**Background**

We build mobile direction-finding stations that give airfield controllers the bearing of an aircraft from its voice radio. The cabin, receiver and truck exist. We need the receiving antenna head that stands on a short mast on the truck's roof. We will build 60 a year.

**Goals**

- Receive vertically polarised signals from all round, at 100 to 150 MHz and 220 to 400 MHz.
- Deliver one signal whose amplitude carries the bearing, in step with the cabin's two low-frequency references, which are 90 degrees apart. The head may add at most 3 degrees of bearing error.
- Let one technician lift it on: at most 16 kg.
- Let north be set by hand, without tools, for any heading of the parked truck. The setting must hold in use, and a slip must show.
- Let a damaged receiving element be replaced from outside, with the head on its mast.

**Constraints**

- Supply: only the two references, 5 V and at most 10 mA each.
- Room: 900 mm across and 600 mm high overall. Nothing may hang more than 60 mm below the mast's shoulder.
- Mast: a spigot of 80 h9, 80 mm long, above that shoulder, with a north pin that takes an 8 mm notch.
- Mast cables: a type N plug, a circular six-pin plug of shell size 10, and an earth lead with an M5 eye. They hang outside, are connected with the head in place, and may be wound by half a turn each way at most.
- Loads: wind of 45 m/s, taken as 330 N on the head; a hand leaning with 200 N on its outer edge; a sideways knock of 100 N on any projecting tip.
- Climate: rain, dew, and -40 to +50 °C.
- Cost: at most 7,000 euro a head, with tooling paid off in the first year.

## Design

### Turning the pattern on 5 volts

1. **No motor.** A spinning antenna would suit the receiver, but each reference gives only 5 V × 10 mA = 50 mW. So the aerials stand still and the pattern turns electronically. Two balanced modulators multiply a north-south and an east-west signal by the references. A central element's signal is added, and the sum is a rotating cardioid.

2. **Eight dipoles on a 750 mm circle.** Four would be cheaper, but at 400 MHz a dipole 375 mm from the centre is half a wave away, and north less south gives 2 sin 180° = 0. On a 375 mm circle, four dipoles give only 2 sin 22.5° = 0.77 of one dipole at 100 MHz, and err by 7 degrees at 400 MHz. Eight on 750 mm, weighted by 1 and 0.707, give 2.9 at 100 MHz and 2.25 at 400 MHz. The dipoles are 518 mm tip to tip, and their lower ends hang 41 mm below the mast's shoulder.

3. **A short, fat central element.** A 66 mm tube, 112 mm long, stands on the lid in a white ASA radome. A taller one would help below 150 MHz, but at 525.5 mm the head has only 74 mm of height left, which is little against the 750 mm quarter wave at 100 MHz. So the signal is weak there, and that stays open: the buyer must be asked what the cabin's receiver needs, and if it needs more, the radiator must grow into those 74 mm.

### Holding eight dipoles out in the wind

4. **A cast drum with bolted arms.** A one-piece spider would be lost with one bent arm. A drum milled from a 380 × 80 mm billet starts at 24 kg, most of it chips. At 60 a year a sand casting in A356 needs only a pattern and a core box. It has 5 mm walls, 1.5 degrees of draft, and eight 60 mm bosses that are milled and bored to 36 mm.

5. **Aluminium throughout the frame.** The same sizes in steel would weigh nearly three times as much. Each arm is a 34 × 2 mm tube of 6061. A hand at the hub's outer face bends the root weld by 200 N × 204 mm = 41 N m. Over 1,520 mm³ that is 27 MPa, against about 110 MPa beside a weld.

6. **A bonded, pinned outer end.** A knock on a rod tip twists the arm by 100 N × 259 mm = 26 N m. The hub flange's spigot lies 24 mm deep in the tube, so the epoxy sees 0.8 MPa. Two M4 screws pin it, and their toothed washers earth the hub. They sit 10 degrees below the middle, so the flange fits one way up.

7. **Rods that unscrew.** Each half dipole is an 18 × 1.5 mm tube with a welded foot and tip. A knock gives 100 N × 151 mm over 296 mm³ = 51 MPa at the foot's weld. The foot screws onto an M8 brass stud in an insulator of glass-filled PBT. The insulator's thread relief would see 35 MPa if it took the knock alone.

8. **One feed-through for 17 places.** Stud, insulator and bush are bonded on the bench and screw into a hub or the central pedestal by M30 × 1.5. The stud's round tail slides into a spring contact, so no wire is undone. Only the eight lower bushes differ, by a drain hole.

### Letting dew out and keeping rain off

9. **Spun lid and cone.** Both are 2.5 mm 5052, spun on mandrels. The lid is crowned by 9 mm. The cone's wall faces 20 degrees downward, so its two sockets do too, under the drum's overhang and within reach on the mast.

10. **A head that breathes.** Silicone O-rings keep rain out and stay soft in the cold. A fully sealed head would hold any dew that got in, so each lower bush has a 3 mm weep hole and the cone a porous plug. The boards are varnished.

### Finding north on a parked truck

11. **A plain bearing on a ferrule.** The ferrule stays on the mast, and the collar turns on its 92 mm journal over a PTFE washer. The 0.1 mm play over 69 mm allows 0.08 degrees of rock.

12. **Two hand screws.** A sideways knock at a dipole turns the head with 100 N × 375 mm = 37.5 N m. At 3 N m, one M8 tommy screw presses with 3 / (0.2 × 0.008) = 1.9 kN. With friction of 0.2 at its point and on the opposite wall it holds 34 N m, which is too little. A wing screw at 1.5 N m, 90 degrees away, would bring this to 44 N m, but to only 33 N m at a friction of 0.15. So the second screw is a tommy screw too: at 3 N m each, the two then hold 0.15 × 1.9 kN × (2 × 43.5 mm + 1.41 × 46 mm) = 43 N m.

13. **A head that cannot lift off by accident.** Both points run in a groove 2.45 mm deep. One turn frees the head and leaves 1.2 mm of hold. At 2.4 turns they clear the groove, and clips keep them in the collar.

14. **A stop and a scale.** A pin meets a lug at 172 degrees each way, before the cables are wound too far. A scale of 5 degree ticks shows a slip.

### Eight equal paths to one socket

15. **Boards and feeds.** Each hub holds a balun board. Eight coaxial feeds of one length run through the arms to the combiner, as unequal ones would shift the phases. Modulators and summing board sit in a tinned brass box under the deck. Each reference passes 750 ohm, so it draws at most 5 / 750 = 6.7 mA.

### Making 60 sets a year

- Drum: sand cast; rims and ports milled.
- Lid and cone: spun, then drilled in jigs.
- Bushes, studs, rod feet and tips, root flanges, socket bosses, pedestal, radiator cone, radome cap, collar, ferrule, clamp screws and tommy bars: turned. The collar's bore is finished after welding.
- Hubs and hub flanges: milled from 6061.
- Insulators: turned from rod; 1,020 a year do not need a mould.
- Arm, rod, radiator and radome tubes: sawn. The arms' pin holes are drilled after welding, measured from the free end.
- Deck, name plate, shield box and cover: laser cut, the last three also bent or rolled. The PTFE washer is cut from sheet.
- Boards: etched, populated and varnished, with contacts masked.
- Bought: fasteners, O-rings, thread inserts, clips, plugs, sockets, filters and cable.

### Assembly and service

1. Weld rods, arms, radiator and cone; finish their machining; paint.
2. Bond the feed-throughs and let them cure.
3. Plug the feed into each board, screw the board to its hub flange, close the hub and screw in two feed-throughs.
4. Bolt the arms to the drum; bond and pin the dipoles.
5. Fit the deck from above and plug in the feeds.
6. Build the central element on the lid, connect it and close the lid.
7. Plug in the cone's two leads and bolt it on.
8. Fit the clamp screws, then the ferrule.
9. Screw on the 16 rods and measure the bearing error on a turntable.

For service, rods and feed-throughs unscrew from outside. With the head off its mast, the cone can be unbolted, unplugged and laid aside.

### Check against the brief

- Both bands: to be tested. The central element is weak from 100 to 150 MHz, estimated at -17 to -12 dBi, and its feed must be trimmed on test.
- Bearing error of 3 degrees: to be tested; estimated at 2.3.
- Mass of 16 kg: met by estimate, 13.1 kg with the ferrule.
- Any heading: missed. The stop closes a sector of 15 degrees; until that is cured, the truck must then be parked a little differently. Before release, the ferrule's fixed lug must become a sliding one that the pin can push 7.7 degrees to either side, so that the head turns by half a turn each way and no further. Its track is still to be worked out, as the ferrule is only 5 mm thick above the mast's end; the model has the fixed lug.
- Setting by hand, and a slip that shows: met, by two hand screws and the scale. 3 N m takes a push of 88 N at the tommy bar's end, 34 mm out, and a slip of one degree shows as 0.9 mm.
- Setting that holds: to be tested. At a friction of 0.15 the two tommy screws hold 43 N m, and a knock gives 37.5 N m; at a friction below 0.13 the head would slip, and a third tommy screw must go between the two.
- Replacement from outside: met for the 16 rods, the central element and their insulators.
- Supply: met, 6.7 of 10 mA at most.
- Room: met, 812 of 900 mm across, 525.5 of 600 mm high, 41 of 60 mm below the shoulder.
- Mast and cable connections: met; the socket is 80.1 mm wide and 80 mm deep, with an 8 mm notch. The cone has the type N and shell 10 sockets and an M5 earth stud, and the cables wind by 172 of 180 degrees.
- Hand, knock and wind: to be tested on a whole head. The welds worked out above see at most 51 of about 110 MPa, but a knock comes close to tipping a rod off its seat. The preload that the plastic insulator keeps, its notched strength at 50 °C and the cone's weld to the collar must be worked out first.
- Climate: to be tested; dew will form inside, and the varnish must bear it.
- Cost: not costed; before release, a head's parts, labour and sixtieth of the tooling must be added up against 7,000 euro. The sand casting, the spun sheet, the turned insulators and the shared feed-through serve it.

design.py (build123d, millimetres) builds the pieces and their assembly, and ends with product, the parts list, where each made piece names the folder of its shop programs. Its other words: bodies: what moves as one, the first standing still; joins: how the copies of a body hold; joints: a tree, each at 0 in the pose drawn; after: joints that move first; holds_by: the pair that keeps a setting, or hand, or load; stops: copies that meet at the end of a range; cables: drawn only; order: each copy with the way it comes from, and how far; show: about six seconds of the product at work; stands: false if it is held, hung or bolted down; mounted: what a wall, door or bench holds; part_of: the larger machine; yearly: how many are made in a year; spec: the ratings, loads, sizes and flows of such a product; drives: what moves each axis; tolerances: datums, sizes and fits that matter, by piece. Part 1 of 2:

FILE: design.py
"""Antenna head of the ARP-11 radio direction finder: eight dipoles round a drum, and a central monopole."""

from math import asin, cos, degrees, radians, sin, tan

from build123d import *


# Array
RING_R = 375
ARMS = 8
ARM_ANGLE = 100  # of the first arm, from +x; its dipole is the array's north
ROD_TIP = 259  # from the arm plane
ARM_Z = ROD_TIP
LEAD = 0.5  # lead-in chamfer of bores and spigots
EDGE_BREAK = 0.5  # chamfer of the cut edges that a hand meets

# Threads: diameter: (pitch, tap drill, clearance hole)
THREADS = {3: (0.5, 2.5, 3.4), 4: (0.7, 3.3, 4.5), 5: (0.8, 4.2, 5.5), 6: (1, 5, 6.6), 8: (1.25, 6.8, 9), 20: (1.5, 18.5, 21), 30: (1.5, 28.5, 31)}
# Face grooves for O-rings: cord: (width, depth)
GROOVES = {1.5: (2.2, 1.1), 2: (2.7, 1.5), 3: (4.2, 2.3)}

# Drum, about the arm plane
DRUM_R, DRUM_H, DRUM_DRAFT = 178, 80, 1.5
DRUM_WALL, DRUM_FILLET, PAD_BLEND = 5, 3, 2.5
DRUM_MOUTH_R, DRUM_FLANGE = 155, 7
RIM_SCREWS, RIM_SCREW_R = 12, 170
RIM_BOSS_D, RIM_BOSS_H, RIM_TAP = 14, 16, (10, 12.5)
RIM_SEAL, RIM_RING = (318, 3), 312  # the groove, and the bore of the smaller ring that clings to its inner wall
RIM_DOWEL_ANGLE = 15  # a dowel in the lower rim clocks the cone
BOSS_D, PORT_X = 60, 190
PORT_D, PORT_TAP = 36, (9.5, 12.5)
PORT_SCREW_R = 24
DOWEL_D, DOWEL_L, DOWEL_PLAY, DOWEL_HOLE = 4, 12, 0.1, (3.97, 6.5, 3.8, 8.5)  # reamer and its depth, drill and its depth
LUG_R, LUG_W, LUG_PAD, LUG_H, LUG_ANGLES = 144, 20, 12, 10, (67.5, 157.5, 247.5, 345)  # four lugs carry the deck; the odd one keys it
LUG_RECESS, HOLD_ANGLES = 2, (22.5, 112.5, 202.5, 292.5)  # by four more the casting is bolted to the mill's table

# Lid
LID_T, LID_R, LID_LIP, LID_BEND = 2.5, 181, 4.5, 4
LID_CROWN, LID_CROWN_R, LID_RIM_R = 9, 42, 152

# Cone
CONE_T, CONE_ANGLE, CONE_BEND = 2.5, 20, 6
CONE_FLOOR_R, CONE_KNEE_R, CONE_KNEE_Z = 58, 79, 87.5  # inside
BANDS, BAND_FIRST, BAND_PITCH, BAND_W, BAND_DEPTH = 9, 15, 14, 9, 0.6  # along the wall, from the knee
PLATE_L, PLATE_W, PLATE_T, PLATE_ROLL = 70, 18, 0.8, 129
PLATE_ALONG, PLATE_ANGLE, PLATE_RIVET = 105, 273, 25
RIVET_D, RIVET_HOLE, RIVET_GRIP = 3, 3.1, 3.4
# The mast's cables are plugged in from outside, under the drum's overhang, with the head on its mast.
SOCKET_ALONG, SOCKET_SPREAD, EARTH_R = 100, 20, 145
SEAT_D, SEAT_T, SEAT_SPIGOT, SEAT_BORE, SEAT_TAP = 38, 6, (31.7, 6), 14.5, (7, 8.5)  # the bosses that carry the sockets
SOCKET_SCREW, SOCKET_SEAL = 18.2, (15, 1.5)  # type N and shell 10 flanges

# Mast fitting
FERRULE_Z, FERRULE_D, FERRULE_RING = 41, 104, 13
MAST_BORE, MAST_DEPTH, NOTCH_W = 80.1, 80, 8  # socket for the mast's 80 h9 spigot with its north pin
FERRULE_H, JOURNAL_D, JOURNAL_PLAY, THROAT_D = 85, 92, 0.1, 68
TRACK_D, TRACK_W = 87, 7.5  # groove for the clamp screws' points
STOP_R, STOP_W, STOP_H = 41, 5, 4  # a pin in the collar's roof meets a lug on the ferrule
STOP_D, STOP_L, STOP_HOLE = 6, 12, (5.97, 5.8)  # the pin, its reamer and its drill
TICKS, TICK_LONG, TICK_R, TICK_W, TICK_DEPTH = 72, 6, 53.7, 1, 0.3  # the scale under the neck; every sixth tick is long
TICK_ENDS = (56, 57.5, 60)  # radii of the short and the long ticks, and of the zero
GRUB_Z, GRUB_ANGLES, NOTCH_ANGLE = 6.5, (45, 135), 90
THRUST_T, THRUST_BORE = 1, 92.2
NECK_D, NECK_H = 118, 16
SLEEVE_D, COLLAR_H, COLLAR_ROOF = 100, 84, 8
DRAIN_R, DRAIN_ANGLE, DRAIN_TAP = 55, 90, 8
CLAMP_D, CLAMP_Z, CLAMP_ANGLES = 8, 63, (213, 303)
POINT_D, POINT_L, CLAMP_THREAD = 6.5, 5, 20
KEEPER_AT, KEEPER_BORE, KEEPER_D, KEEPER_T, KEEPER_PLAY = 2.8, 5, 11, 0.7, 0.05  # a DIN 6799 clip keeps each screw in the collar
POCKET_R, POCKET_W, POCKET_H, POCKET_CORNER = 50, 17, 14, 3  # room for that clip
INSERT_D, INSERT_DRILL, INSERT_L = 9.6, 8.3, 8  # DIN 8140 seat of an M8 wire insert
TOMMY_NECK_D, TOMMY_HEAD_D, TOMMY_HEAD_L, TOMMY_EYE, TOMMY_TURN = 9, 12, 12, 49, 13
BAR_D, BAR_PLAY, BAR_L = 6, 0.2, 36
BAR_END_D, BAR_THREAD, BAR_RELIEF = 4, 4.5, (3, 1.2)

# Arm, along its axis from the drum's port
ARM_D, ARM_WALL = 34, 2
SPIGOT_PLAY = 0.3  # in drawn tube
ROOT_D, ROOT_T, ROOT_NECK, ROOT_FILLET = 58, 6, 12, 2
ROOT_PILOT, ROOT_SPIGOT, ROOT_BORE, ROOT_PLAY = 7, 6, 24, 0.2  # the play allows for the weld
ROOT_SEAL, ROOT_SEAL_Z = (33, 2), -3.5
FLANGE_H, FLANGE_T, FLANGE_CORNER, FLANGE_NECK, FLANGE_BLEND = 58, 6, 4, 6, 5
FLANGE_PILOT, PILOT_PLAY, FLANGE_SPIGOT, FLANGE_BORE, FLANGE_SEAL = 3, 0.1, 30, 18, (40, 2)
PIN_SCREW, PIN_HOLE, PIN_DROP = 22, 4.3, 10  # from the flange; both lie under the arm's middle, so the flange fits one way up
PIN_POSITION = 0.1  # tolerance of the pin holes' places
BOND_D, BOND_T = 8, 0.7  # toothed washers under the pin screws
EARTH_POSTS, EARTH_POST_L, EARTH_POST_STUB, EARTH_POST_TAP = [(11, 8), (11, -8)], 15, 6, (7, 8.5)  # both on one side, which keys the hub board

# Hub, about the dipole's centre
HUB_L, HUB_W, HUB_H, HUB_EDGE = 50, 48, 60, 1
DOME_D, DOME_H = 56, 6
HUB_BORE, HUB_DEPTH, HUB_TAP = 38, 46, (9.5, 12)
HUB_SCREW_Y, HUB_SCREW_Z = 18.5, 24
KEY_AT, KEY_D, KEY_L, KEY_PROUD, KEY_HOLE = (9, 25), 3, 8, 3, (2.97, 5.5, 2.8, 7.5)  # a dowel keeps the hub upright and its drain down

# Half a dipole, along its axis from the hub's face
BUSH_D, BUSH_COLLAR, BUSH_H, BUSH_CONE = 46, 14, 44, (39, 31)
BUSH_THREAD, BUSH_STUB, BUSH_BORE, BUSH_BORE_TOP, BUSH_SEAL = 30, 10, 24, 30, (36, 2)
WEEP_D, WEEP_Z, WEEP_FALL, WEEP_DEPTH = 3, 29.5, 8, 6  # drains each lower bush at its floor
RELIEF_W, RELIEF_DEPTH = 2.5, 1.1  # behind threads of 1.5 pitch
INSULATOR_D, INSULATOR_H = 28, 7
INSULATOR_THREAD, INSULATOR_STUB, INSULATOR_BORE, INSULATOR_NOSE = 20, 16, 8.1, 6
STUD_D, STUD_TOP, STUD_COLLAR, STUD_TAIL_D = 8, 20, (13, 2), 5
STUD_WAIST, STUD_LAND = 6, 4  # the waist leaves air round the stud; a land at each end centres it
CONTACT_Z, CONTACT_END = 12.5, 8.5  # from the dipole's centre
ROD_D, ROD_WALL = 18, 1.5
FOOT_D, FOOT_RIM, FOOT_WAIST, FOOT_FLARE, FOOT_L = 26, 3, (22.5, 13), 18, 27
NUT_ROOM, FOOT_SEAL, FOOT_GRIP, FOOT_TAP, ROD_SPIGOT = (17, 4.5), (19, 1.5), 0.2, 23, 6
STUD_NUT_H, WAVE_D, WAVE_T = 4, 16, 0.5  # a DIN 137 spring washer lies between the stud's nut and the foot
FOOT_FLATS, FOOT_FLATS_Z = 22, 5  # for a spanner
TIP_L = 13

# Central element
PEDESTAL_D, PEDESTAL_T, PEDESTAL_SCREW_R, PEDESTAL_ANGLE = 72, 4, 30, 60
PEDESTAL_BOSS, PEDESTAL_H, PEDESTAL_SEAL, SCREW_SEAL = 40, 10, (44, 2), (5, 1.5)
RADOME_D, RADOME_H, FUNNEL_H, FUNNEL_RIM, CAP_T = 78, 131, 29, 2, 3
RADOME_WALL, RADOME_BOND, FUNNEL_SPIGOT, FUNNEL_FLOOR, CAP_SPIGOT = 2, 0.5, 10, 35, 6
RADIATOR_D, RADIATOR_WALL, RADIATOR_L = 66, 1.5, 112

# Deck and electronics, in the deck's frame
DECK_D, DECK_T, WINDOW_R, WINDOW_D = 300, 2, 105, 40
CLIP_R, CLIP_SIDE, CLIP_T, COAX_D = 118, 6, 1.2, 2.5
STANDOFF_D, STANDOFF_L = 4.2, 8  # the hole of M3 clinch nuts too
BOARD_T, BOARD_HOLE, BOARD_CORNER = 1.6, 3.2, 2
HUB_BOARD_D, BALUN_X, CONTACT_LEGS, CONTACT_HOLE = 35, 10, 5, 1.2
CENTRE_BOARD_D, CENTRE_HOLE, CENTRE_SCREW_HOLE, CENTRE_JACK = 76, 6, 5.3, (27, -15)  # the jack's radius and angle
JACK_LEGS, JACK_HOLES = 5.08, (1.5, 1.7)  # an SMA jack's centre pin and four legs
COMBINER_D, COMBINER_JACK_R, COMBINER_HOLE_R = 120, 48, 52
COMBINER_OUT_R, OUT_ANGLES, OUT_SWING = 26, (225, 135), 80  # north-south and east-west
BOX_L, BOX_W, BOX_H, BOX_T, BOX_BEND = 140, 90, 31, 1, 1
POST_X, POST_Y, COVER_LIP, COVER_PLAY = 63, 38, 7, 0.5
BOX_PORT_Z, BOX_INS, BOX_FILTERS, BOX_OUTS = 16, (22, -22), (8, -8), (14, -14)
SMA_D, SMA_PITCH, SMA_HOLE, FILTER_HOLE = 6.35, 0.706, 5, 3.2  # SMA, 1/4-36 UNS
MODULATOR, MODULATOR_HOLES, MODULATOR_AT = (60, 28), [(-25.5, -9.5), (25.5, 9.5)], [(-26, 17), (-26, -17)]
SUMMER, SUMMER_HOLES, SUMMER_AT = (44, 56), [(-17.5, -23.5), (17.5, -23.5), (17.5, 23.5), (-17.5, 23.5)], (33, 0)
MODULATOR_PADS = {"in": (-25, 2), "out": (25, -2), "reference": (-12, -10.5)}
SUMMER_PADS = {"north": (-17, 14), "east": (-17, -14), "centre": (17, -14), "out": (17, 14)}
REFERENCE_AT, REFERENCE_HOLE = (0, -72), 8.2  # M8 socket to IEC 61076-2-104

# Worked out
ARM_STEP = 360 / ARMS
DRUM_TOP, DRUM_BOTTOM = ARM_Z + DRUM_H / 2, ARM_Z - DRUM_H / 2
COLLAR_Z = FERRULE_Z + FERRULE_RING + THRUST_T
CONE_Z = COLLAR_Z + NECK_H + CONE_T  # inside of the floor
CROWN_Z = DRUM_TOP + LID_CROWN
CENTRE_Z = CROWN_Z + LID_T + PEDESTAL_T
DECK_Z = DRUM_BOTTOM + LUG_H
DECK_ANGLE = ARM_ANGLE + ARM_STEP / 2
ARM_L = RING_R - HUB_L / 2 - FLANGE_T - FLANGE_NECK - PORT_X - ROOT_NECK
ARM_SPIGOT_D = ARM_D - 2 * ARM_WALL - SPIGOT_PLAY
ROD_SPIGOT_D = ROD_D - 2 * ROD_WALL - SPIGOT_PLAY
RADOME_SPIGOT_D = RADOME_D - 2 * RADOME_WALL - SPIGOT_PLAY
FUNNEL_SPIGOT_D = RADOME_D - 2 * (RADOME_WALL + RADOME_BOND)
FUNNEL_DISH = RADIATOR_D + SPIGOT_PLAY
ROD_Z = BUSH_H + INSULATOR_H
ROD_TUBE_L = ROD_TIP - HUB_H / 2 - ROD_Z - FOOT_L - TIP_L
DOME_R = ((DOME_D / 2) ** 2 + DOME_H**2) / (2 * DOME_H)
STUD_SEAT = -INSULATOR_H - INSULATOR_STUB - INSULATOR_NOSE  # the stud's origin is the insulator's top
CONTACT_AXIS = HUB_L / 2 - FLANGE_PILOT - EARTH_POST_L - BOARD_T  # from the hub board's back
STUD_END = CONTACT_END - HUB_H / 2 - ROD_Z
BAR_TRAVEL = BAR_L - TOMMY_HEAD_D
CLAMP_TRAVEL = POCKET_R - TRACK_D / 2 - KEEPER_AT - KEEPER_T
NORTH_SWING = 180 - degrees(asin((STOP_W + STOP_D) / 2 / STOP_R))
UP = (Align.CENTER, Align.CENTER, Align.MIN)
DOWN = (Align.CENTER, Align.CENTER, Align.MAX)


def polar(r, angle):
    return r * cos(radians(angle)), r * sin(radians(angle))


def circle_of(r, count, first=0):
    return [polar(r, first + 360 * k / count) for k in range(count)]


def corners(x, y):
    return [(x, y), (-x, y), (-x, -y), (x, -y)]


def radial(r, angle, z=0):
    """A place on a round wall, with its z pointing outward and its y upward."""
    return Plane(origin=(*polar(r, angle), z), x_dir=(*polar(1, angle + 90), 0), z_dir=(*polar(1, angle), 0)).location


RIM_HOLES = circle_of(RIM_SCREW_R, RIM_SCREWS)
RIM_FITTED = (sum(RIM_SEAL) - GROOVES[RIM_SEAL[1]][0] - FOOT_GRIP, RIM_SEAL[1])  # the ring as it sits, stretched by 1.5%
PORT_HOLES = circle_of(PORT_SCREW_R, 4, 45)
RIM_DOWEL = polar(RIM_SCREW_R, RIM_DOWEL_ANGLE)
LUG_HOLES = [polar(LUG_R, angle) for angle in LUG_ANGLES]
HOLD_HOLES = [polar(LUG_R, angle) for angle in HOLD_ANGLES]
HUB_HOLES = corners(HUB_SCREW_Y, HUB_SCREW_Z)
PEDESTAL_HOLES = circle_of(PEDESTAL_SCREW_R, 4, PEDESTAL_ANGLE)
PIN_ANGLES = (-PIN_DROP, 180 + PIN_DROP)
SOCKET_HOLES = corners(SOCKET_SCREW / 2, SOCKET_SCREW / 2)
DECK_HOLES = [polar(LUG_R, angle - ARM_STEP / 2) for angle in LUG_ANGLES]
FEED_ANGLES = [ARM_STEP * (k - 0.5) for k in range(ARMS)]
CLIP_HOLES = [tuple(a + b for a, b in zip(polar(CLIP_R, angle), polar(CLIP_SIDE, angle + 90))) for angle in FEED_ANGLES]
COMBINER_HOLES = circle_of(COMBINER_HOLE_R, 4, 45)
JACK_PLACES = [Rot(0, 0, angle) * Pos(r, 0) for r, angles in ((COMBINER_JACK_R, FEED_ANGLES), (COMBINER_OUT_R, OUT_ANGLES)) for angle in angles]
POST_HOLES = corners(POST_X, POST_Y)
# The box hangs upside down: its y is the deck's -y.
BOX_STANDOFFS = [(x + u, y + v) for x, y in MODULATOR_AT for u, v in MODULATOR_HOLES] + [(SUMMER_AT[0] + u, SUMMER_AT[1] + v) for u, v in SUMMER_HOLES]


def half_section(*points):
    """The (r, z) outline of a round piece."""
    with BuildSketch(Plane.XZ) as section:
        Polygon(*points, align=None)
    return section.sketch


def spun_section(inside, bend, thickness):
    """The section of a sheet that lies on the mandrel line `inside`."""
    with BuildSketch(Plane.XZ) as section:
        with BuildLine():
            FilletPolyline(*inside, radius=bend)
            offset(amount=thickness, side=Side.RIGHT)
        make_face()
    return section.sketch


def blind_hole(d, depth, drill, drill_depth):
    """A tapped or reamed hole down from z = 0, with the drill's point under it."""
    with BuildPart() as hole:
        revolve(half_section((0, 0), (d / 2, 0), (d / 2, -depth), (drill / 2, -depth), (drill / 2, -drill_depth), (0, -drill_depth - 0.3 * drill)), Axis.Z)
    return hole.part


def drilled(d, depth):
    with BuildPart() as hole:
        revolve(half_section((0, 0), (d / 2, 0), (d / 2, -depth), (0, -depth - 0.3 * d)), Axis.Z)
    return hole.part


def tapped(d, depths):
    return blind_hole(d, depths[0], THREADS[d][1], depths[1])


def groove_radii(seal):
    middle, width = (seal[0] + seal[1]) / 2, GROOVES[seal[1]][0]
    return middle - width / 2, middle + width / 2


def seal_groove(seal):
    """A face groove for an O-ring, down from z = 0."""
    inner, outer = groove_radii(seal)
    with BuildPart() as groove:
        Cylinder(outer, GROOVES[seal[1]][1], align=DOWN)
        Hole(inner)
    return groove.part


def tube(d, wall, length):
    with BuildPart() as piece:
        Cylinder(d / 2, length, align=UP)
        Hole(d / 2 - wall)
    return piece.part


# ---------------------------------------------------------------- drum, lid and cone


def drum_outside(stock=0):
    """The drum's body with its eight bosses; `stock` lies on the faces that are machined."""
    top, lean = DRUM_H / 2 + stock, tan(radians(DRUM_DRAFT))
    with BuildPart() as body:
        revolve(half_section((0, -top), (DRUM_R - lean * top, -top), (DRUM_R, 0), (DRUM_R - lean * top, top), (0, top)), Axis.Z)
        with Locations(*[radial(DRUM_R - 2 * DRUM_WALL, ARM_STEP * k) for k in range(ARMS)]):
            reach = PORT_X + stock - DRUM_R + 2 * DRUM_WALL
            add(drum_boss(reach))
    return body.part


def drum_boss(reach):
    """A port's boss, which spreads into the wall."""
    r, foot = BOSS_D / 2, 2 * DRUM_WALL
    with BuildPart() as boss:
        with BuildSketch(Plane.XZ):
            with BuildLine():
                Polyline((r, foot + 4), (r, reach), (0, reach), (0, 0), (r + 4, 0), (r + 4, foot - 4))
                TangentArc((r, foot + 4), (r + 4, foot - 4), tangent=(0, -1))
            make_face()
        revolve(axis=Axis.Z)
    return boss.part


def cast_pad(d, rise):
    """A drafted boss that blends into the face under it."""
    r, blend = d / 2, PAD_BLEND
    with BuildPart() as pad:
        with BuildSketch(Plane.XZ):
            with BuildLine():
                Polyline((r, blend), (r - 0.03 * (rise - blend), rise), (0, rise), (0, 0), (r + blend, 0))
                TangentArc((r, blend), (r + blend, 0), tangent=(0, -1))
            make_face()
        revolve(axis=Axis.Z)
    return pad.part


def drum_room(beyond, stock=0):
    """The room inside the drum, running `beyond` past both mouths; `stock` lies on the deck's pads."""
    top, lean, inner = DRUM_H / 2, tan(radians(DRUM_DRAFT)), DRUM_R - DRUM_WALL
    shelf = top - DRUM_FLANGE
    upper = [(inner - lean * shelf, shelf), (DRUM_MOUTH_R, shelf), (DRUM_MOUTH_R - lean * (DRUM_FLANGE + beyond), top + beyond), (0, top + beyond)]
    with BuildPart() as room:
        with BuildSketch(Plane.XZ) as section:
            Polygon(*[(r, -z) for r, z in reversed(upper)], (inner, 0), *upper, align=None)
            fillet([v for v in section.vertices() if abs(abs(v.Y) - shelf) < 0.01], DRUM_FILLET)
        revolve(axis=Axis.Z)
        with Locations(Pos(0, 0, -shelf), Pos(0, 0, shelf) * Rot(180, 0, 0)):
            with Locations(*RIM_HOLES):
                add(cast_pad(RIM_BOSS_D, RIM_BOSS_H - DRUM_FLANGE), mode=Mode.SUBTRACT)
        with Locations((*RIM_DOWEL, -shelf)):
            add(cast_pad(RIM_BOSS_D, RIM_BOSS_H - DRUM_FLANGE), mode=Mode.SUBTRACT)
        with BuildSketch(Plane.XY.offset(-shelf)):
            with Locations(*[Rot(0, 0, angle) * Pos(LUG_R + LUG_W / 4, 0) for angle in LUG_ANGLES + HOLD_ANGLES]):
                SlotCenterToCenter(LUG_W / 2, LUG_W)
        extrude(amount=LUG_RECESS - DRUM_FLANGE, mode=Mode.SUBTRACT)
        with Locations(*[(x, y, -shelf) for x, y in LUG_HOLES]):
            add(cast_pad(LUG_PAD, LUG_H - DRUM_FLANGE + stock), mode=Mode.SUBTRACT)
    return room.part


def make_drum():
    with BuildPart() as drum:
        add(drum_outside())
        add(drum_room(1), mode=Mode.SUBTRACT)
        rims = drum.faces().filter_by(Axis.Z).sort_by(Axis.Z)
        ports = drum.faces().filter_by(GeomType.PLANE).filter_by_position(Axis.Z, -1, 1)
        chamfer([edge for face in (rims[0], rims[-1], *ports) for edge in face.edges()], EDGE_BREAK)
        with Locations(Pos(0, 0, DRUM_H / 2), Rot(180, 0, 0) * Pos(0, 0, DRUM_H / 2)):
            add(seal_groove(RIM_SEAL), mode=Mode.SUBTRACT)
            with Locations(*RIM_HOLES):
                add(tapped(5, RIM_TAP), mode=Mode.SUBTRACT)
        with Locations(*[radial(PORT_X, ARM_STEP * k) for k in range(ARMS)]):
            Cylinder(PORT_D / 2, PORT_X - RIM_SCREW_R + DRUM_WALL, align=DOWN, mode=Mode.SUBTRACT)
            Cone(PORT_D / 2, PORT_D / 2 + 2 * LEAD, 2 * LEAD, align=DOWN, mode=Mode.SUBTRACT)
            with Locations(*PORT_HOLES):
                add(tapped(5, PORT_TAP), mode=Mode.SUBTRACT)
            with Locations((0, PORT_SCREW_R)):
                add(blind_hole(*DOWEL_HOLE), mode=Mode.SUBTRACT)
        with Locations(Pos(*RIM_DOWEL, -DRUM_H / 2) * Rot(180, 0, 0)):
            add(blind_hole(*DOWEL_HOLE), mode=Mode.SUBTRACT)
        with Locations(*LUG_HOLES):
            Hole(2)
        with Locations(*HOLD_HOLES):
            Hole(THREADS[6][2] / 2)
    return drum.part


# The lid is drawn as it lies on the mandrel, crown down.
LID_LINE = [(PEDESTAL_BOSS / 2 + 0.25, 0), (LID_CROWN_R, 0), (LID_RIM_R, LID_CROWN), (LID_R, LID_CROWN), (LID_R, LID_CROWN + LID_LIP)]
LID_PEDESTAL_HOLES = [(x, -y) for x, y in PEDESTAL_HOLES]


def make_lid():
    with BuildPart() as lid:
        revolve(spun_section(LID_LINE, LID_BEND, LID_T), Axis.Z)
        with Locations(*RIM_HOLES, *LID_PEDESTAL_HOLES):
            Hole(THREADS[5][2] / 2)
    return lid.part


def on_cone(along, out=0):
    """(r, z) on the cone's wall, `along` it from the knee and `out` from its inside."""
    s, c = sin(radians(CONE_ANGLE)), cos(radians(CONE_ANGLE))
    return CONE_KNEE_R + along * s + out * c, CONE_KNEE_Z - CONE_Z + along * c - out * s


CONE_SLANT = (DRUM_BOTTOM - CONE_KNEE_Z) / cos(radians(CONE_ANGLE))
CONE_BANDS = [on_cone(BAND_FIRST + BAND_PITCH * k + BAND_W * side / 2, 0 if side else -BAND_DEPTH) for k in range(BANDS) for side in (-1, 0, 1)]
CONE_LINE = [(SLEEVE_D / 2 + 0.25, 0), (CONE_FLOOR_R, 0), on_cone(0), *CONE_BANDS, on_cone(CONE_SLANT), (DRUM_R, DRUM_BOTTOM - CONE_Z)]
CONE_HOLES = circle_of(RIM_SCREW_R, RIM_SCREWS, ARM_ANGLE)
CONE_DOWEL = polar(RIM_SCREW_R, ARM_ANGLE + RIM_DOWEL_ANGLE)
EARTH_AT = polar(EARTH_R, ARM_ANGLE)


def on_wall(along, angle):
    """A place on the cone's outside, with its z square to the wall."""
    r, z = on_cone(along, CONE_T)
    return radial(r, angle, z) * Rot(CONE_ANGLE, 0, 0)


SEAT_PLACES = [on_wall(SOCKET_ALONG, ARM_ANGLE + side * SOCKET_SPREAD) for side in (1, -1)]
SEAT_HOLE = SEAT_SPIGOT[0] + SPIGOT_PLAY
PLATE_PLACE = on_wall(PLATE_ALONG, PLATE_ANGLE)
PLATE_RIVETS = [Pos(0, 0, -PLATE_ROLL) * Rot(0, side * PLATE_RIVET / PLATE_ROLL / radians(1), 0) * Pos(0, 0, PLATE_ROLL + PLATE_T) for side in (-1, 1)]


def make_cone():
    with BuildPart() as cone:
        revolve(spun_section(CONE_LINE, CONE_BEND, CONE_T), Axis.Z)
        chamfer(cone.edges().filter_by(GeomType.CIRCLE).sort_by(SortBy.RADIUS)[-2:], EDGE_BREAK)
        with Locations(*CONE_HOLES, EARTH_AT):
            Hole(THREADS[5][2] / 2)
        with Locations(CONE_DOWEL):
            Hole((DOWEL_D + DOWEL_PLAY) / 2)
        with Locations(*SEAT_PLACES):
            Cylinder(SEAT_HOLE / 2, 6 * CONE_T, mode=Mode.SUBTRACT)
        with Locations(polar(DRAIN_R, DRAIN_ANGLE)):
            Hole(THREADS[4][1] / 2)
        with Locations(*[PLATE_PLACE * rivet for rivet in PLATE_RIVETS]):
            Cylinder(RIVET_HOLE / 2, 2 * CONE_T, align=DOWN, mode=Mode.SUBTRACT)
    return cone.part


def make_socket_boss():
    """A flat seat on the cone's wall; z = 0 is the socket's face."""
    bore, spigot, end = SEAT_BORE / 2, SEAT_SPIGOT[0] / 2, -SEAT_T - SEAT_SPIGOT[1]
    with BuildPart() as boss:
        revolve(half_section((bore, end), (spigot - LEAD, end), (spigot, end + LEAD), (spigot, -SEAT_T), (SEAT_D / 2, -SEAT_T), (SEAT_D / 2, -LEAD), (SEAT_D / 2 - LEAD, 0), (bore, 0)), Axis.Z)
        Cylinder(groove_radii(SOCKET_SEAL)[1], GROOVES[SOCKET_SEAL[1]][1], align=DOWN, mode=Mode.SUBTRACT)
        with Locations(*SOCKET_HOLES):
            add(tapped(3, SEAT_TAP), mode=Mode.SUBTRACT)
    return boss.part


def make_name_plate():
    with BuildPart() as plate:
        with BuildSketch(Plane.XZ):
            with BuildLine():
                half = PLATE_L / 2 / PLATE_ROLL / radians(1)
                CenterArc((0, -PLATE_ROLL), PLATE_ROLL, 90 - half, 2 * half)
                offset(amount=PLATE_T, side=Side.RIGHT)
            make_face()
        extrude(amount=PLATE_W / 2, both=True)
        with Locations(*PLATE_RIVETS):
            Hole(RIVET_HOLE / 2)
    return plate.part


# ---------------------------------------------------------------- mast fitting


def tick_end(k):
    """The radius at which the k-th tick from the zero ends."""
    return TICK_ENDS[(k % TICK_LONG == 0) + (k == 0)]


def make_mast_collar():
    """The scale's zero and the stop pin lie under the north dipole."""
    bore, roof = JOURNAL_D / 2, COLLAR_H - COLLAR_ROOF
    with BuildPart() as collar:
        revolve(half_section((bore + 2 * LEAD, 0), (NECK_D / 2 - LEAD, 0), (NECK_D / 2, LEAD), (NECK_D / 2, NECK_H), (SLEEVE_D / 2, NECK_H), (SLEEVE_D / 2, COLLAR_H - LEAD),
                             (SLEEVE_D / 2 - LEAD, COLLAR_H), (0, COLLAR_H), (0, roof), (bore, roof), (bore, 2 * LEAD)), Axis.Z)
        with Locations(polar(STOP_R, ARM_ANGLE)):
            Hole(STOP_HOLE[0] / 2)
        with BuildSketch():
            with Locations(*[Rot(0, 0, angle) * Pos(POCKET_R, 0) for angle in CLAMP_ANGLES]):
                RectangleRounded(POCKET_W, POCKET_W, POCKET_CORNER, align=(Align.MAX, Align.CENTER))
        extrude(amount=POCKET_H, mode=Mode.SUBTRACT)
        with Locations(*[radial(NECK_D / 2, angle, CLAMP_Z - COLLAR_Z) for angle in CLAMP_ANGLES]):
            Cylinder(INSERT_D / 2, NECK_D / 2 - bore, align=DOWN, mode=Mode.SUBTRACT)
        with BuildSketch():
            for k in range(TICKS):
                with Locations(Rot(0, 0, ARM_ANGLE + 360 * k / TICKS) * Pos((TICK_R + tick_end(k)) / 2, 0)):
                    SlotCenterToCenter(tick_end(k) - TICK_R, TICK_W)
        extrude(amount=TICK_DEPTH, mode=Mode.SUBTRACT)
        with Locations(polar(DRAIN_R, DRAIN_ANGLE)):
            Hole(THREADS[4][1] / 2)
            Cylinder(2, DRAIN_TAP, align=UP, mode=Mode.SUBTRACT)
    return collar.part


def make_mast_ferrule():
    """Stays on the mast; the head turns on it. The scale's index lies over the north notch, and the stop lug opposite."""
    journal, track = (JOURNAL_D - JOURNAL_PLAY) / 2, CLAMP_Z - FERRULE_Z
    with BuildPart() as ferrule:
        revolve(half_section((MAST_BORE / 2 + 2 * LEAD, 0), (FERRULE_D / 2 - 2 * LEAD, 0), (FERRULE_D / 2, 2 * LEAD), (FERRULE_D / 2, FERRULE_RING), (journal, FERRULE_RING),
                             (journal, FERRULE_H - 2 * LEAD), (journal - 2 * LEAD, FERRULE_H), (THROAT_D / 2, FERRULE_H), (THROAT_D / 2, MAST_DEPTH), (MAST_BORE / 2, MAST_DEPTH), (MAST_BORE / 2, 2 * LEAD)), Axis.Z)
        with Locations((0, 0, track - TRACK_W / 2)):
            add(tube(JOURNAL_D, (JOURNAL_D - TRACK_D) / 2, TRACK_W), mode=Mode.SUBTRACT)
        with Locations(*[radial(FERRULE_D / 2, angle, GRUB_Z) for angle in GRUB_ANGLES]):
            Cylinder(3, (FERRULE_D - MAST_BORE) / 2 + 1, align=DOWN, mode=Mode.SUBTRACT)
        with Locations(radial(FERRULE_D / 2, NOTCH_ANGLE)):
            Box(NOTCH_W, 2 * NOTCH_W, 2 * (FERRULE_D - MAST_BORE), mode=Mode.SUBTRACT)
            Box(TICK_W, 3 * FERRULE_RING, 2 * TICK_DEPTH, mode=Mode.SUBTRACT)
        with BuildSketch(Plane.XY.offset(FERRULE_H)):
            Circle(journal - 2 * LEAD)
            Circle(THROAT_D / 2, mode=Mode.SUBTRACT)
            Rectangle(JOURNAL_D, STOP_W, rotation=NOTCH_ANGLE, align=(Align.MAX, Align.CENTER), mode=Mode.INTERSECT)
        extrude(amount=STOP_H)
    return ferrule.part


def make_thrust_washer():
    return tube(FERRULE_D, (FERRULE_D - THRUST_BORE) / 2, THRUST_T)


def clamp_point():
    """The dog point and the start of the thread."""
    return [(0, 0), (POINT_D / 2, 0), (POINT_D / 2, POINT_L), (CLAMP_D / 2, POINT_L + (CLAMP_D - POINT_D) / 2)]


def keeper_groove():
    with BuildPart() as groove:
        with Locations((0, 0, KEEPER_AT)):
            add(tube(CLAMP_D, (CLAMP_D - KEEPER_BORE) / 2, KEEPER_T + KEEPER_PLAY))
    return groove.part


def nut_end(d, seat, end, relief):
    """A male thread up from a shoulder at z = `seat`, with its relief and chamfer."""
    r, root, clear = d / 2, relief[0] / 2, seat + relief[1]
    return [(root, seat), (root, clear), (r, clear), (r, end - r + root), (root, end), (0, end)]


def make_tommy_screw():
    neck, head, end = CLAMP_THREAD + 2, TOMMY_EYE - TOMMY_HEAD_L / 2, TOMMY_EYE + TOMMY_HEAD_L / 2
    with BuildPart() as screw:
        revolve(half_section(*clamp_point(), (CLAMP_D / 2, neck), (TOMMY_NECK_D / 2, neck + LEAD), (TOMMY_NECK_D / 2, head - 1.5), (TOMMY_HEAD_D / 2, head), (TOMMY_HEAD_D / 2, end - 1), (TOMMY_HEAD_D / 2 - 1, end), (0, end)), Axis.Z)
        add(keeper_groove(), mode=Mode.SUBTRACT)
        with Locations(Plane.XZ.shift_origin((0, 0, TOMMY_EYE))):
            Hole((BAR_D + BAR_PLAY) / 2)
    return screw.part


def make_tommy_bar():
    """Bright bar with a threaded end for each dome nut."""
    end = [(BAR_D / 2, 0), *nut_end(BAR_END_D, 0, BAR_THREAD, BAR_RELIEF)]
    with BuildPart() as bar:
        revolve(half_section(*[(r, -BAR_L - z) for r, z in reversed(end)], *end), Axis.Z)
    return bar.part


# ---------------------------------------------------------------- arm and hub


def make_root_flange():
    pilot, spigot, end = (PORT_D - ROOT_PLAY) / 2, ARM_SPIGOT_D / 2, ROOT_NECK + ROOT_SPIGOT
    with BuildPart() as flange:
        revolve(half_section((ROOT_BORE / 2, -ROOT_PILOT), (pilot - LEAD, -ROOT_PILOT), (pilot, LEAD - ROOT_PILOT), (pilot, 0), (ROOT_D / 2, 0), (ROOT_D / 2, ROOT_T - 2 * LEAD), (ROOT_D / 2 - 2 * LEAD, ROOT_T),
                             (ARM_D / 2, ROOT_T), (ARM_D / 2, ROOT_NECK), (spigot, ROOT_NECK), (spigot, end - LEAD), (spigot - LEAD, end), (ROOT_BORE / 2, end)), Axis.Z)
        fillet(flange.edges().filter_by(GeomType.CIRCLE).filter_by_position(Axis.Z, ROOT_T, ROOT_T).sort_by(SortBy.RADIUS)[0], ROOT_FILLET)
        width = GROOVES[ROOT_SEAL[1]][0]
        with Locations((0, 0, ROOT_SEAL_Z - width / 2)):
            add(tube(PORT_D, (PORT_D - ROOT_SEAL[0]) / 2, width), mode=Mode.SUBTRACT)
        with Locations(*PORT_HOLES):
            Hole(THREADS[5][2] / 2)
        with Locations((0, PORT_SCREW_R)):
            Hole((DOWEL_D + DOWEL_PLAY) / 2)
    return flange.part


ARM_PINS = [radial(ARM_D / 2, angle, ARM_L + FLANGE_NECK - PIN_SCREW) for angle in PIN_ANGLES]
FLANGE_PINS = [radial(ARM_SPIGOT_D / 2, angle, -FLANGE_T - PIN_SCREW) for angle in PIN_ANGLES]


def make_arm_tube():
    """The pin holes are drilled after the weld, measured from the free end, on which the hub flange stops. The root flange's dowel hole clocks them, so the tube may be welded at any roll."""
    with BuildPart() as arm:
        add(tube(ARM_D, ARM_WALL, ARM_L))
        with Locations(*ARM_PINS):
            Cylinder(PIN_HOLE / 2, 2 * ARM_WALL, align=DOWN, mode=Mode.SUBTRACT)
    return arm.part


def make_hub_flange():
    """z runs along the arm, from the hub's face into the hub."""
    with BuildPart() as flange:
        with BuildSketch():
            RectangleRounded(HUB_W, FLANGE_H, FLANGE_CORNER)
        extrude(amount=-FLANGE_T)
        Cylinder(ARM_D / 2, FLANGE_T + FLANGE_NECK, align=DOWN)
        fillet(flange.edges().filter_by(GeomType.CIRCLE).filter_by_position(Axis.Z, -FLANGE_T, -FLANGE_T).sort_by(SortBy.RADIUS)[-1], FLANGE_BLEND)
        Cylinder((HUB_BORE - PILOT_PLAY) / 2, FLANGE_PILOT, align=UP)
        Cylinder(ARM_SPIGOT_D / 2, FLANGE_T + FLANGE_SPIGOT, align=DOWN)
        rims = flange.edges().filter_by(GeomType.CIRCLE).sort_by(Axis.Z)
        chamfer([rims[0], rims[-1]], LEAD)
        Hole(FLANGE_BORE / 2)
        add(seal_groove(FLANGE_SEAL), mode=Mode.SUBTRACT)
        with Locations(*HUB_HOLES):
            Hole(THREADS[4][2] / 2)
        with Locations(*FLANGE_PINS):
            Cylinder(2, ARM_SPIGOT_D / 3, align=DOWN, mode=Mode.SUBTRACT)
        with Locations(*[(x, y, FLANGE_PILOT) for x, y in EARTH_POSTS]):
            add(tapped(3, EARTH_POST_TAP), mode=Mode.SUBTRACT)
        with Locations(KEY_AT):
            add(drilled(KEY_D + DOWEL_PLAY, KEY_PROUD + LEAD), mode=Mode.SUBTRACT)
    return flange.part


def make_hub():
    """z runs outward along the arm, and y along the dipole."""
    with BuildPart() as hub:
        with BuildSketch(Plane.XZ):
            with BuildLine():
                Polyline((DOME_D / 2, HUB_L / 2), (HUB_H, HUB_L / 2), (HUB_H, -HUB_L / 2), (0, -HUB_L / 2), (0, HUB_L / 2 + DOME_H))
                RadiusArc((0, HUB_L / 2 + DOME_H), (DOME_D / 2, HUB_L / 2), DOME_R)
            make_face()
        revolve(axis=Axis.Z)
        with BuildSketch():
            RectangleRounded(HUB_W, HUB_H, HUB_EDGE)
        extrude(amount=HUB_L, both=True, mode=Mode.INTERSECT)
        with Locations(Pos(0, 0, -HUB_L / 2) * Rot(180, 0, 0)):
            Cylinder(HUB_BORE / 2, HUB_DEPTH, align=DOWN, mode=Mode.SUBTRACT)
            Cone(HUB_BORE / 2, HUB_BORE / 2 + LEAD, LEAD, align=DOWN, mode=Mode.SUBTRACT)
            with Locations(*HUB_HOLES):
                add(tapped(4, HUB_TAP), mode=Mode.SUBTRACT)
        with Locations(Pos(*KEY_AT, -HUB_L / 2) * Rot(180, 0, 0)):
            add(blind_hole(*KEY_HOLE), mode=Mode.SUBTRACT)
        with Locations(radial(HUB_H / 2, 90), radial(HUB_H / 2, 270)):
            Cylinder(BUSH_THREAD / 2, HUB_H / 2, align=DOWN, mode=Mode.SUBTRACT)
            add(seal_groove(BUSH_SEAL), mode=Mode.SUBTRACT)
    return hub.part


# ---------------------------------------------------------------- feed-through and rod


def threaded_stub(d, length):
    """A male thread down from a shoulder at z = 0, with its chamfer and relief."""
    return [(d / 2 - 1, -length), (d / 2, 1 - length), (d / 2, -RELIEF_W), (d / 2 - RELIEF_DEPTH, -RELIEF_W), (d / 2 - RELIEF_DEPTH, 0)]


def bush_cone(z):
    """The diameter of the bush's cone at a height."""
    return BUSH_CONE[0] + (BUSH_CONE[1] - BUSH_CONE[0]) * (z - BUSH_COLLAR) / (BUSH_H - BUSH_COLLAR)


def make_bush():
    with BuildPart() as bush:
        revolve(half_section((BUSH_BORE / 2, -BUSH_STUB), *threaded_stub(BUSH_THREAD, BUSH_STUB), (BUSH_D / 2, 0), (BUSH_D / 2, BUSH_COLLAR - 1), (BUSH_D / 2 - 1, BUSH_COLLAR),
                             (BUSH_CONE[0] / 2, BUSH_COLLAR), (BUSH_CONE[1] / 2, BUSH_H), (INSULATOR_THREAD / 2, BUSH_H), (INSULATOR_THREAD / 2, BUSH_BORE_TOP), (BUSH_BORE / 2, BUSH_BORE_TOP)), Axis.Z)
        rims = bush.edges().filter_by(GeomType.CIRCLE)
        chamfer([rims.filter_by_position(Axis.Z, z, z).sort_by(SortBy.RADIUS)[-1] for z in (0, BUSH_H)], EDGE_BREAK)
    return bush.part


WEEP = radial(bush_cone(WEEP_Z) / 2, 180, WEEP_Z) * Rot(-WEEP_FALL, 0, 0)


def make_lower_bush():
    """What condenses in the hub runs into this bush, and out by its weep hole."""
    with BuildPart() as bush:
        add(make_bush())
        with Locations(WEEP * Pos(0, 0, LEAD)):
            add(drilled(WEEP_D, WEEP_DEPTH + LEAD), mode=Mode.SUBTRACT)
    return bush.part


def make_insulator():
    """Carries the rod. Its nose holds the stud's collar 8 mm clear of the bush's floor."""
    nose, end = STUD_COLLAR[0] / 2, -INSULATOR_STUB - INSULATOR_NOSE
    with BuildPart() as insulator:
        revolve(half_section((0, end), (nose, end), (nose, -INSULATOR_STUB), *threaded_stub(INSULATOR_THREAD, INSULATOR_STUB), (INSULATOR_D / 2, 0), (INSULATOR_D / 2, INSULATOR_H), (0, INSULATOR_H)), Axis.Z)
        Hole(INSULATOR_BORE / 2)
    return insulator.part


def make_contact_stud():
    """Its tail and the bush's bore make an air line. The tail is round, and meets its spring contact at any angle."""
    r, tail, collar, under = STUD_D / 2, STUD_TAIL_D / 2, STUD_COLLAR[0] / 2, STUD_SEAT - STUD_COLLAR[1]
    with BuildPart() as stud:
        revolve(half_section((0, STUD_END), (tail - 1, STUD_END), (tail, STUD_END + 1), (tail, under), (collar, under), (collar, STUD_SEAT), (r, STUD_SEAT), (r, STUD_TOP - 1), (r - 1, STUD_TOP), (0, STUD_TOP)), Axis.Z)
        with Locations((0, 0, STUD_SEAT + STUD_LAND)):
            add(tube(STUD_D, (STUD_D - STUD_WAIST) / 2, -STUD_SEAT - 2 * STUD_LAND), mode=Mode.SUBTRACT)
    return stud.part


# The seat grips the O-ring's rim, so that it stays in a rod that is taken off.
FOOT_SEAT = ((FOOT_SEAL[0] - FOOT_GRIP) / 2 + FOOT_SEAL[1], GROOVES[FOOT_SEAL[1]][1])


def foot_recess():
    """Room for the stud's nut, the spring washer and the O-ring, from the thread out to the face."""
    return [(STUD_D / 2, NUT_ROOM[1]), (NUT_ROOM[0] / 2, NUT_ROOM[1]), (NUT_ROOM[0] / 2, FOOT_SEAT[1]), FOOT_SEAT, (FOOT_SEAT[0], 0)]


def make_rod_foot():
    spigot, end, core = ROD_SPIGOT_D / 2, FOOT_L + ROD_SPIGOT, THREADS[STUD_D][1] / 2
    with BuildPart() as foot:
        revolve(half_section(*foot_recess(), (FOOT_D / 2, 0), (FOOT_D / 2, FOOT_RIM), (FOOT_WAIST[0] / 2, FOOT_WAIST[1]), (ROD_D / 2, FOOT_FLARE), (ROD_D / 2, FOOT_L),
                             (spigot, FOOT_L), (spigot, end - LEAD), (spigot - LEAD, end), (core, end), (core, FOOT_TAP), (STUD_D / 2, FOOT_TAP)), Axis.Z)
        with Locations(*[(side * (FOOT_FLATS + FOOT_D) / 2, 0, FOOT_FLATS_Z) for side in (1, -1)]):
            Box(FOOT_D, FOOT_D, FOOT_L, align=UP, mode=Mode.SUBTRACT)
    return foot.part


def make_rod_tube():
    return tube(ROD_D, ROD_WALL, ROD_TUBE_L)


def make_rod_tip():
    r, spigot = ROD_D / 2, ROD_SPIGOT_D / 2
    with BuildPart() as tip:
        with BuildSketch(Plane.XZ):
            with BuildLine():
                Polyline((0, TIP_L), (0, -ROD_SPIGOT), (spigot, -ROD_SPIGOT), (spigot, 0), (r, 0), (r, TIP_L - r))
                CenterArc((0, TIP_L - r), r, 0, 90)
            make_face()
        revolve(axis=Axis.Z)
        chamfer(tip.edges().filter_by(GeomType.CIRCLE).sort_by(Axis.Z)[0], LEAD)
    return tip.part


# ---------------------------------------------------------------- central element


def make_pedestal():
    with BuildPart() as pedestal:
        Cylinder(PEDESTAL_D / 2, PEDESTAL_T, align=DOWN)
        Cylinder(PEDESTAL_BOSS / 2, PEDESTAL_H, align=DOWN)
        rims = pedestal.edges().filter_by(GeomType.CIRCLE).sort_by(Axis.Z)
        chamfer([rims[0], rims[-1]], LEAD)
        Hole(BUSH_THREAD / 2)
        add(seal_groove(BUSH_SEAL), mode=Mode.SUBTRACT)
        with Locations(Pos(0, 0, -PEDESTAL_T) * Rot(180, 0, 0)):
            add(seal_groove(PEDESTAL_SEAL), mode=Mode.SUBTRACT)
            with Locations(*LID_PEDESTAL_HOLES):
                Cylinder(groove_radii(SCREW_SEAL)[1], GROOVES[SCREW_SEAL[1]][1], align=DOWN, mode=Mode.SUBTRACT)
        with Locations(*PEDESTAL_HOLES):
            Hole(THREADS[5][2] / 2)
    return pedestal.part


def make_radiator_cone():
    spigot, end = FUNNEL_SPIGOT_D / 2, FUNNEL_H + FUNNEL_SPIGOT
    with BuildPart() as cone:
        revolve(half_section(*foot_recess(), (INSULATOR_D / 2, 0), (INSULATOR_D / 2, FUNNEL_RIM), (RADOME_D / 2, FUNNEL_H - FUNNEL_RIM), (RADOME_D / 2, FUNNEL_H), (spigot, FUNNEL_H),
                             (spigot, end - LEAD), (spigot - LEAD, end), (FUNNEL_DISH / 2, end), (FUNNEL_DISH / 2, FUNNEL_FLOOR), (STUD_D / 2, FUNNEL_FLOOR)), Axis.Z)
    return cone.part


def make_radiator_tube():
    """Fills the radome: a fat radiator can be matched over the whole lower band."""
    return tube(RADIATOR_D, RADIATOR_WALL, RADIATOR_L)


def make_radome_tube():
    return tube(RADOME_D, RADOME_WALL, RADOME_H - CAP_T)


def make_radome_cap():
    with BuildPart() as cap:
        Cylinder(RADOME_D / 2, CAP_T, align=UP)
        Cylinder(RADOME_SPIGOT_D / 2, CAP_SPIGOT, align=DOWN)
        rims = cap.edges().filter_by(GeomType.CIRCLE).sort_by(Axis.Z)
        chamfer([rims[0], rims[-1]], LEAD)
    return cap.part


# ---------------------------------------------------------------- chassis and boards


def make_deck():
    with BuildPart() as deck:
        Cylinder(DECK_D / 2, DECK_T, align=UP)
        for d, places in ((WINDOW_D, circle_of(WINDOW_R, ARMS)), (THREADS[4][2], DECK_HOLES), (THREADS[3][2], POST_HOLES), (STANDOFF_D, COMBINER_HOLES + CLIP_HOLES), (REFERENCE_HOLE, [REFERENCE_AT])):
            with Locations(*places):
                Hole(d / 2)
    return deck.part


def tray(length, width, height):
    """Folded sheet with four walls, standing on z = 0; the corners are relieved."""
    outer = BOX_BEND + BOX_T
    with BuildPart() as folded:
        for plane, across, along in ((Plane.XZ, length, width), (Plane.YZ, width, length)):
            with BuildSketch(plane):
                with BuildLine():
                    FilletPolyline((-across / 2, height), (-across / 2, 0), (across / 2, 0), (across / 2, height), radius=outer)
                    offset(amount=BOX_T, side=Side.LEFT)
                make_face()
            extrude(amount=along / 2 - outer - LEAD, both=True)
    return folded.part


BOX_PORTS = [Pos(0, y, 0) * radial(BOX_L / 2, angle, BOX_PORT_Z) for angle, ys in ((180, BOX_INS), (0, BOX_OUTS)) for y in ys]
FILTER_PORTS = [Pos(0, y, 0) * radial(BOX_L / 2, 180, BOX_PORT_Z) for y in BOX_FILTERS]
COVER = (BOX_L + 2 * (BOX_T + COVER_PLAY), BOX_W + 2 * (BOX_T + COVER_PLAY), COVER_LIP)


def make_shield_box():
    with BuildPart() as box:
        add(tray(BOX_L, BOX_W, BOX_H - LEAD))
        for d, places in ((THREADS[3][2], POST_HOLES), (STANDOFF_D, BOX_STANDOFFS), (SMA_HOLE, BOX_PORTS), (FILTER_HOLE, FILTER_PORTS)):
            with Locations(*places):
                Cylinder(d / 2, 4 * BOX_T, mode=Mode.SUBTRACT)
    return box.part


def make_shield_cover():
    with BuildPart() as cover:
        add(tray(*COVER))
        with Locations(*POST_HOLES):
            Hole(THREADS[3][2] / 2)
    return cover.part


def bare_board(size, holes, jacks=()):
    """A round board if `size` is a diameter, else a rectangular one; `holes` gives the places for each diameter."""
    with BuildPart() as board:
        with BuildSketch():
            if isinstance(size, tuple):
                RectangleRounded(*size, BOARD_CORNER)
            else:
                Circle(size / 2)
            for d, places in holes.items():
                with Locations(*places):
                    Circle(d / 2, mode=Mode.SUBTRACT)
            for jack in jacks:
                with Locations(jack):
                    Circle(JACK_HOLES[0] / 2, mode=Mode.SUBTRACT)
                    with GridLocations(JACK_LEGS, JACK_LEGS, 2, 2):
                        Circle(JACK_HOLES[1] / 2, mode=Mode.SUBTRACT)
        extrude(amount=BOARD_T)
    return board.part


# The hub board faces the arm, and the centre board faces down.
HUB_BOARD_HOLES = [(-x, y) for x, y in EARTH_POSTS]
CONTACTS = [(0, CONTACT_Z), (0, -CONTACT_Z)]
CENTRE_JACK_PLACE = Rot(0, 0, CENTRE_JACK[1]) * Pos(CENTRE_JACK[0], 0)

def make_hub_board():
    return bare_board(HUB_BOARD_D, {BOARD_HOLE: HUB_BOARD_HOLES, CONTACT_HOLE: corners(CONTACT_LEGS / 2, CONTACT_Z)}, [(0, 0)])


def make_centre_board():
    return bare_board(CENTRE_BOARD_D, {CENTRE_SCREW_HOLE: LID_PEDESTAL_HOLES, CENTRE_HOLE: [(0, 0)]}, [CENTRE_JACK_PLACE])


def make_combiner_board():
    return bare_board(COMBINER_D, {BOARD_HOLE: COMBINER_HOLES}, JACK_PLACES)


def make_modulator_board():
    return bare_board(MODULATOR, {BOARD_HOLE: MODULATOR_HOLES})


def make_summing_board():
    return bare_board(SUMMER, {BOARD_HOLE: SUMMER_HOLES})


# ---------------------------------------------------------------- bought parts

HEADS = {"cap": {5: (8.5, 5)}, "button": {4: (7.6, 2.2), 5: (9.5, 2.75)}, "pan": {3: (5.6, 2.4), 4: (8, 3.1)}}
HEXAGONS = {3: 5.5, 4: 7, 5: 8, 8: 13}
KEYS = {4: 3, 5: 4}
WASHER_T, M5_NUT_H = 1, 4.7


def hexagon(across_flats):
    with BuildSketch() as outline:
        RegularPolygon(across_flats / 2, 6, major_radius=False)
    return outline.sketch


def shank(d, length):
    return [(0, -length), (0.38 * d, -length), (d / 2, 0.12 * d - length), (d / 2, 0)]


def make_screw(kind, d, length):
    """ISO 4762 (cap), ISO 7380 (button) or ISO 7045 (pan)."""
    across, high = HEADS[kind][d]
    r = across / 2
    crown = {"cap": [(r, 0.9 * high), (0.9 * r, high)], "button": [(r, 0.15 * high), (0.9 * r, 0.4 * high), (0.7 * r, 0.75 * high), (0.42 * r, high)], "pan": [(r, 0.45 * high), (0.85 * r, 0.78 * high), (0.6 * r, high)]}[kind]
    with BuildPart() as screw:
        revolve(half_section(*shank(d, length), (r, 0), *crown, (0, high)), Axis.Z)
        with BuildSketch(Plane.XY.offset(high)):
            if kind == "pan":
                Rectangle(r, 0.2 * d)
                Rectangle(0.2 * d, r)
            else:
                add(hexagon(KEYS[d] * (1 if kind == "cap" else 0.75)))
        extrude(amount=-0.55 * high, mode=Mode.SUBTRACT)
    return screw.part


def make_bolt(d, length):
    with BuildPart() as bolt:
        revolve(half_section(*shank(d, length), (0, 0)), Axis.Z)
        extrude(hexagon(HEXAGONS[d]), 0.7 * d)
    return bolt.part


def make_nut(d, high):
    with BuildPart() as nut:
        extrude(hexagon(HEXAGONS[d]), high)
        Hole(d / 2)
    return nut.part


def make_washer():
    return tube(10, 2.35, WASHER_T)


def make_dome_nut():
    """DIN 1587 M4."""
    with BuildPart() as nut:
        Cylinder(3.3, 8, align=UP)
        fillet(nut.edges().sort_by(Axis.Z)[-1], 3.2)
        extrude(hexagon(HEXAGONS[4]), 3.2)
        Cylinder(2, 4.8, align=UP, mode=Mode.SUBTRACT)
    return nut.part


def make_clinch_nut():
    with BuildPart() as nut:
        Cylinder(3.15, 1.5, align=UP)
        Cylinder(STANDOFF_D / 2, 0.9, align=DOWN)
        Hole(1.5)
    return nut.part


def make_rivet(grip):
    """As set: it fills its hole."""
    r = RIVET_D / 2
    head = [(r, 0), (1.75 * r, 0), (1.45 * r, 0.6 * r), (0.8 * r, 1.05 * r), (0, 1.2 * r)]
    with BuildPart() as rivet:
        revolve(half_section(*[(x, -grip - z) for x, z in reversed(head)], *head), Axis.Z)
    return rivet.part


def make_pin(d, length):
    with BuildPart() as pin:
        Cylinder(d / 2, length, align=UP)
        chamfer(pin.edges().filter_by(GeomType.CIRCLE), 0.1 * d)
    return pin.part


def make_keeper():
    """DIN 6799, open toward +x."""
    with BuildPart() as clip:
        add(tube(KEEPER_D, (KEEPER_D - KEEPER_BORE) / 2, KEEPER_T))
        Box(KEEPER_D, 0.85 * KEEPER_BORE, KEEPER_T, align=(Align.MIN, Align.CENTER, Align.MIN), mode=Mode.SUBTRACT)
    return clip.part


def make_set_screw(d, length):
    with BuildPart() as screw:
        revolve(half_section(*shank(d, length), (0, 0)), Axis.Z)
        extrude(hexagon(d / 2), -0.6 * d, mode=Mode.SUBTRACT)
    return screw.part


def make_o_ring(seal):
    with BuildPart() as ring:
        Torus((seal[0] + seal[1]) / 2, seal[1] / 2)
    return ring.part


def make_post():
    with BuildPart() as post:
        extrude(hexagon(HEXAGONS[3]), BOX_H - BOX_T)
        Hole(1.5)
    return post.part


def make_earth_post():
    with BuildPart() as post:
        extrude(hexagon(HEXAGONS[3]), EARTH_POST_L)
        revolve(half_section(*shank(3, EARTH_POST_STUB), (0, 0)), Axis.Z)
        with Locations((0, 0, EARTH_POST_L)):
            Hole(1.5, EARTH_POST_STUB)
    return post.part


CONTACT_T, CONTACT_W, CONTACT_GRIP, CONTACT_SLEEVE = 0.4, 5, 0.2, (8, 8)


def make_contact_clip():
    """The clip of a 5 mm fuse, standing on z = 0; it springs open round the stud's tail, which runs along y."""
    r, t, h = (STUD_TAIL_D - CONTACT_GRIP) / 2, CONTACT_T, CONTACT_AXIS
    side = [(CONTACT_LEGS / 2 - t / 2, t), (0.7 * r, h - 0.8 * r), (0.75 * r, h + 0.75 * r), (r + 0.2, h + 1.4 * r)]
    outer = [(side[0][0] + t, 0), *[(x + t, z) for x, z in side]]
    with BuildPart() as clip:
        with BuildSketch(Plane.XZ):
            for half, radius, mode in ((outer, r + t, Mode.ADD), (side, r, Mode.SUBTRACT)):
                Polygon(*half, *[(-x, z) for x, z in reversed(half)], align=None, mode=mode)
                with Locations((0, h)):
                    Circle(radius, mode=mode)
        extrude(amount=CONTACT_W / 2, both=True)
        with GridLocations(CONTACT_LEGS, 0, 2, 1):
            Box(t, 1, 3, align=DOWN)
    return clip.part


def make_contact_sleeve():
    """Soldered into a board; its louvre spring takes the stud's tail."""
    with BuildPart() as sleeve:
        Cylinder(CONTACT_SLEEVE[0] / 2, CONTACT_SLEEVE[1], align=UP)
        Cylinder(CENTRE_HOLE / 2 - 0.05, BOARD_T, align=DOWN)
        Hole(STUD_TAIL_D / 2)
    return sleeve.part


SMA_SEAT, SMA_TOP, PLUG_L, ELBOW_Z, ELBOW_L = 4.5, 9.5, 20, 11, 16


def make_sma_jack():
    with BuildPart() as jack:
        Box(SMA_D + 0.15, SMA_D + 0.15, 1.6, align=UP)
        Cylinder(SMA_D / 2, SMA_TOP, align=UP)
        Cylinder(0.65, 3.5, align=DOWN)
        with GridLocations(JACK_LEGS, JACK_LEGS, 2, 2):
            Box(1, 1, 3.5, align=DOWN)
    return jack.part


def make_sma_socket():
    """Soldered into a wall, with its solder cup inside."""
    with BuildPart() as socket:
        revolve(half_section((0, -6), (0.6, -6), (0.6, -2.5), (SMA_HOLE / 2 - 0.05, -2.5), (SMA_HOLE / 2 - 0.05, 0), (4, 0), (4, 1.6), (SMA_D / 2, 1.6), (SMA_D / 2, SMA_TOP), (0, SMA_TOP)), Axis.Z)
    return socket.part


def sma_nut():
    with BuildPart() as nut:
        extrude(hexagon(8), 7.5)
        Cylinder(SMA_D / 2, SMA_TOP - SMA_SEAT, align=UP, mode=Mode.SUBTRACT)
    return nut.part


def make_sma_plug():
    with BuildPart() as plug:
        add(sma_nut())
        with Locations((0, 0, 7.5)):
            Cylinder(3, 4.5, align=UP)
            Cylinder(2, PLUG_L - 7.5, align=UP)
    return plug.part


def make_sma_elbow():
    with BuildPart() as plug:
        add(sma_nut())
        with Locations((0, 0, ELBOW_Z)):
            Box(7, 7, 2 * (ELBOW_Z - 7.5))
            Cylinder(2, ELBOW_L, rotation=(0, 90, 0), align=UP)
    return plug.part


def make_balun():
    """A wound two-hole ferrite core on a six-pad base."""
    with BuildPart() as balun:
        Box(5.6, 7.9, 1, align=UP)
        with BuildSketch(Plane.YZ.shift_origin((0, 0, 2.9))):
            SlotOverall(7, 4)
        extrude(amount=2, both=True)
        with BuildSketch(Plane.XY.offset(2.4)):
            RectangleRounded(5.4, 3.6, 0.7)
        extrude(amount=1)
    return balun.part


def make_filter():
    with BuildPart() as lead:
        r = FILTER_HOLE / 2 - 0.05
        revolve(half_section((0, -8), (0.4, -8), (0.4, -4), (r, -4), (r, 0), (2.4, 0), (2.4, 1), (0.4, 1), (0.4, 7), (0, 7)), Axis.Z)
    return lead.part
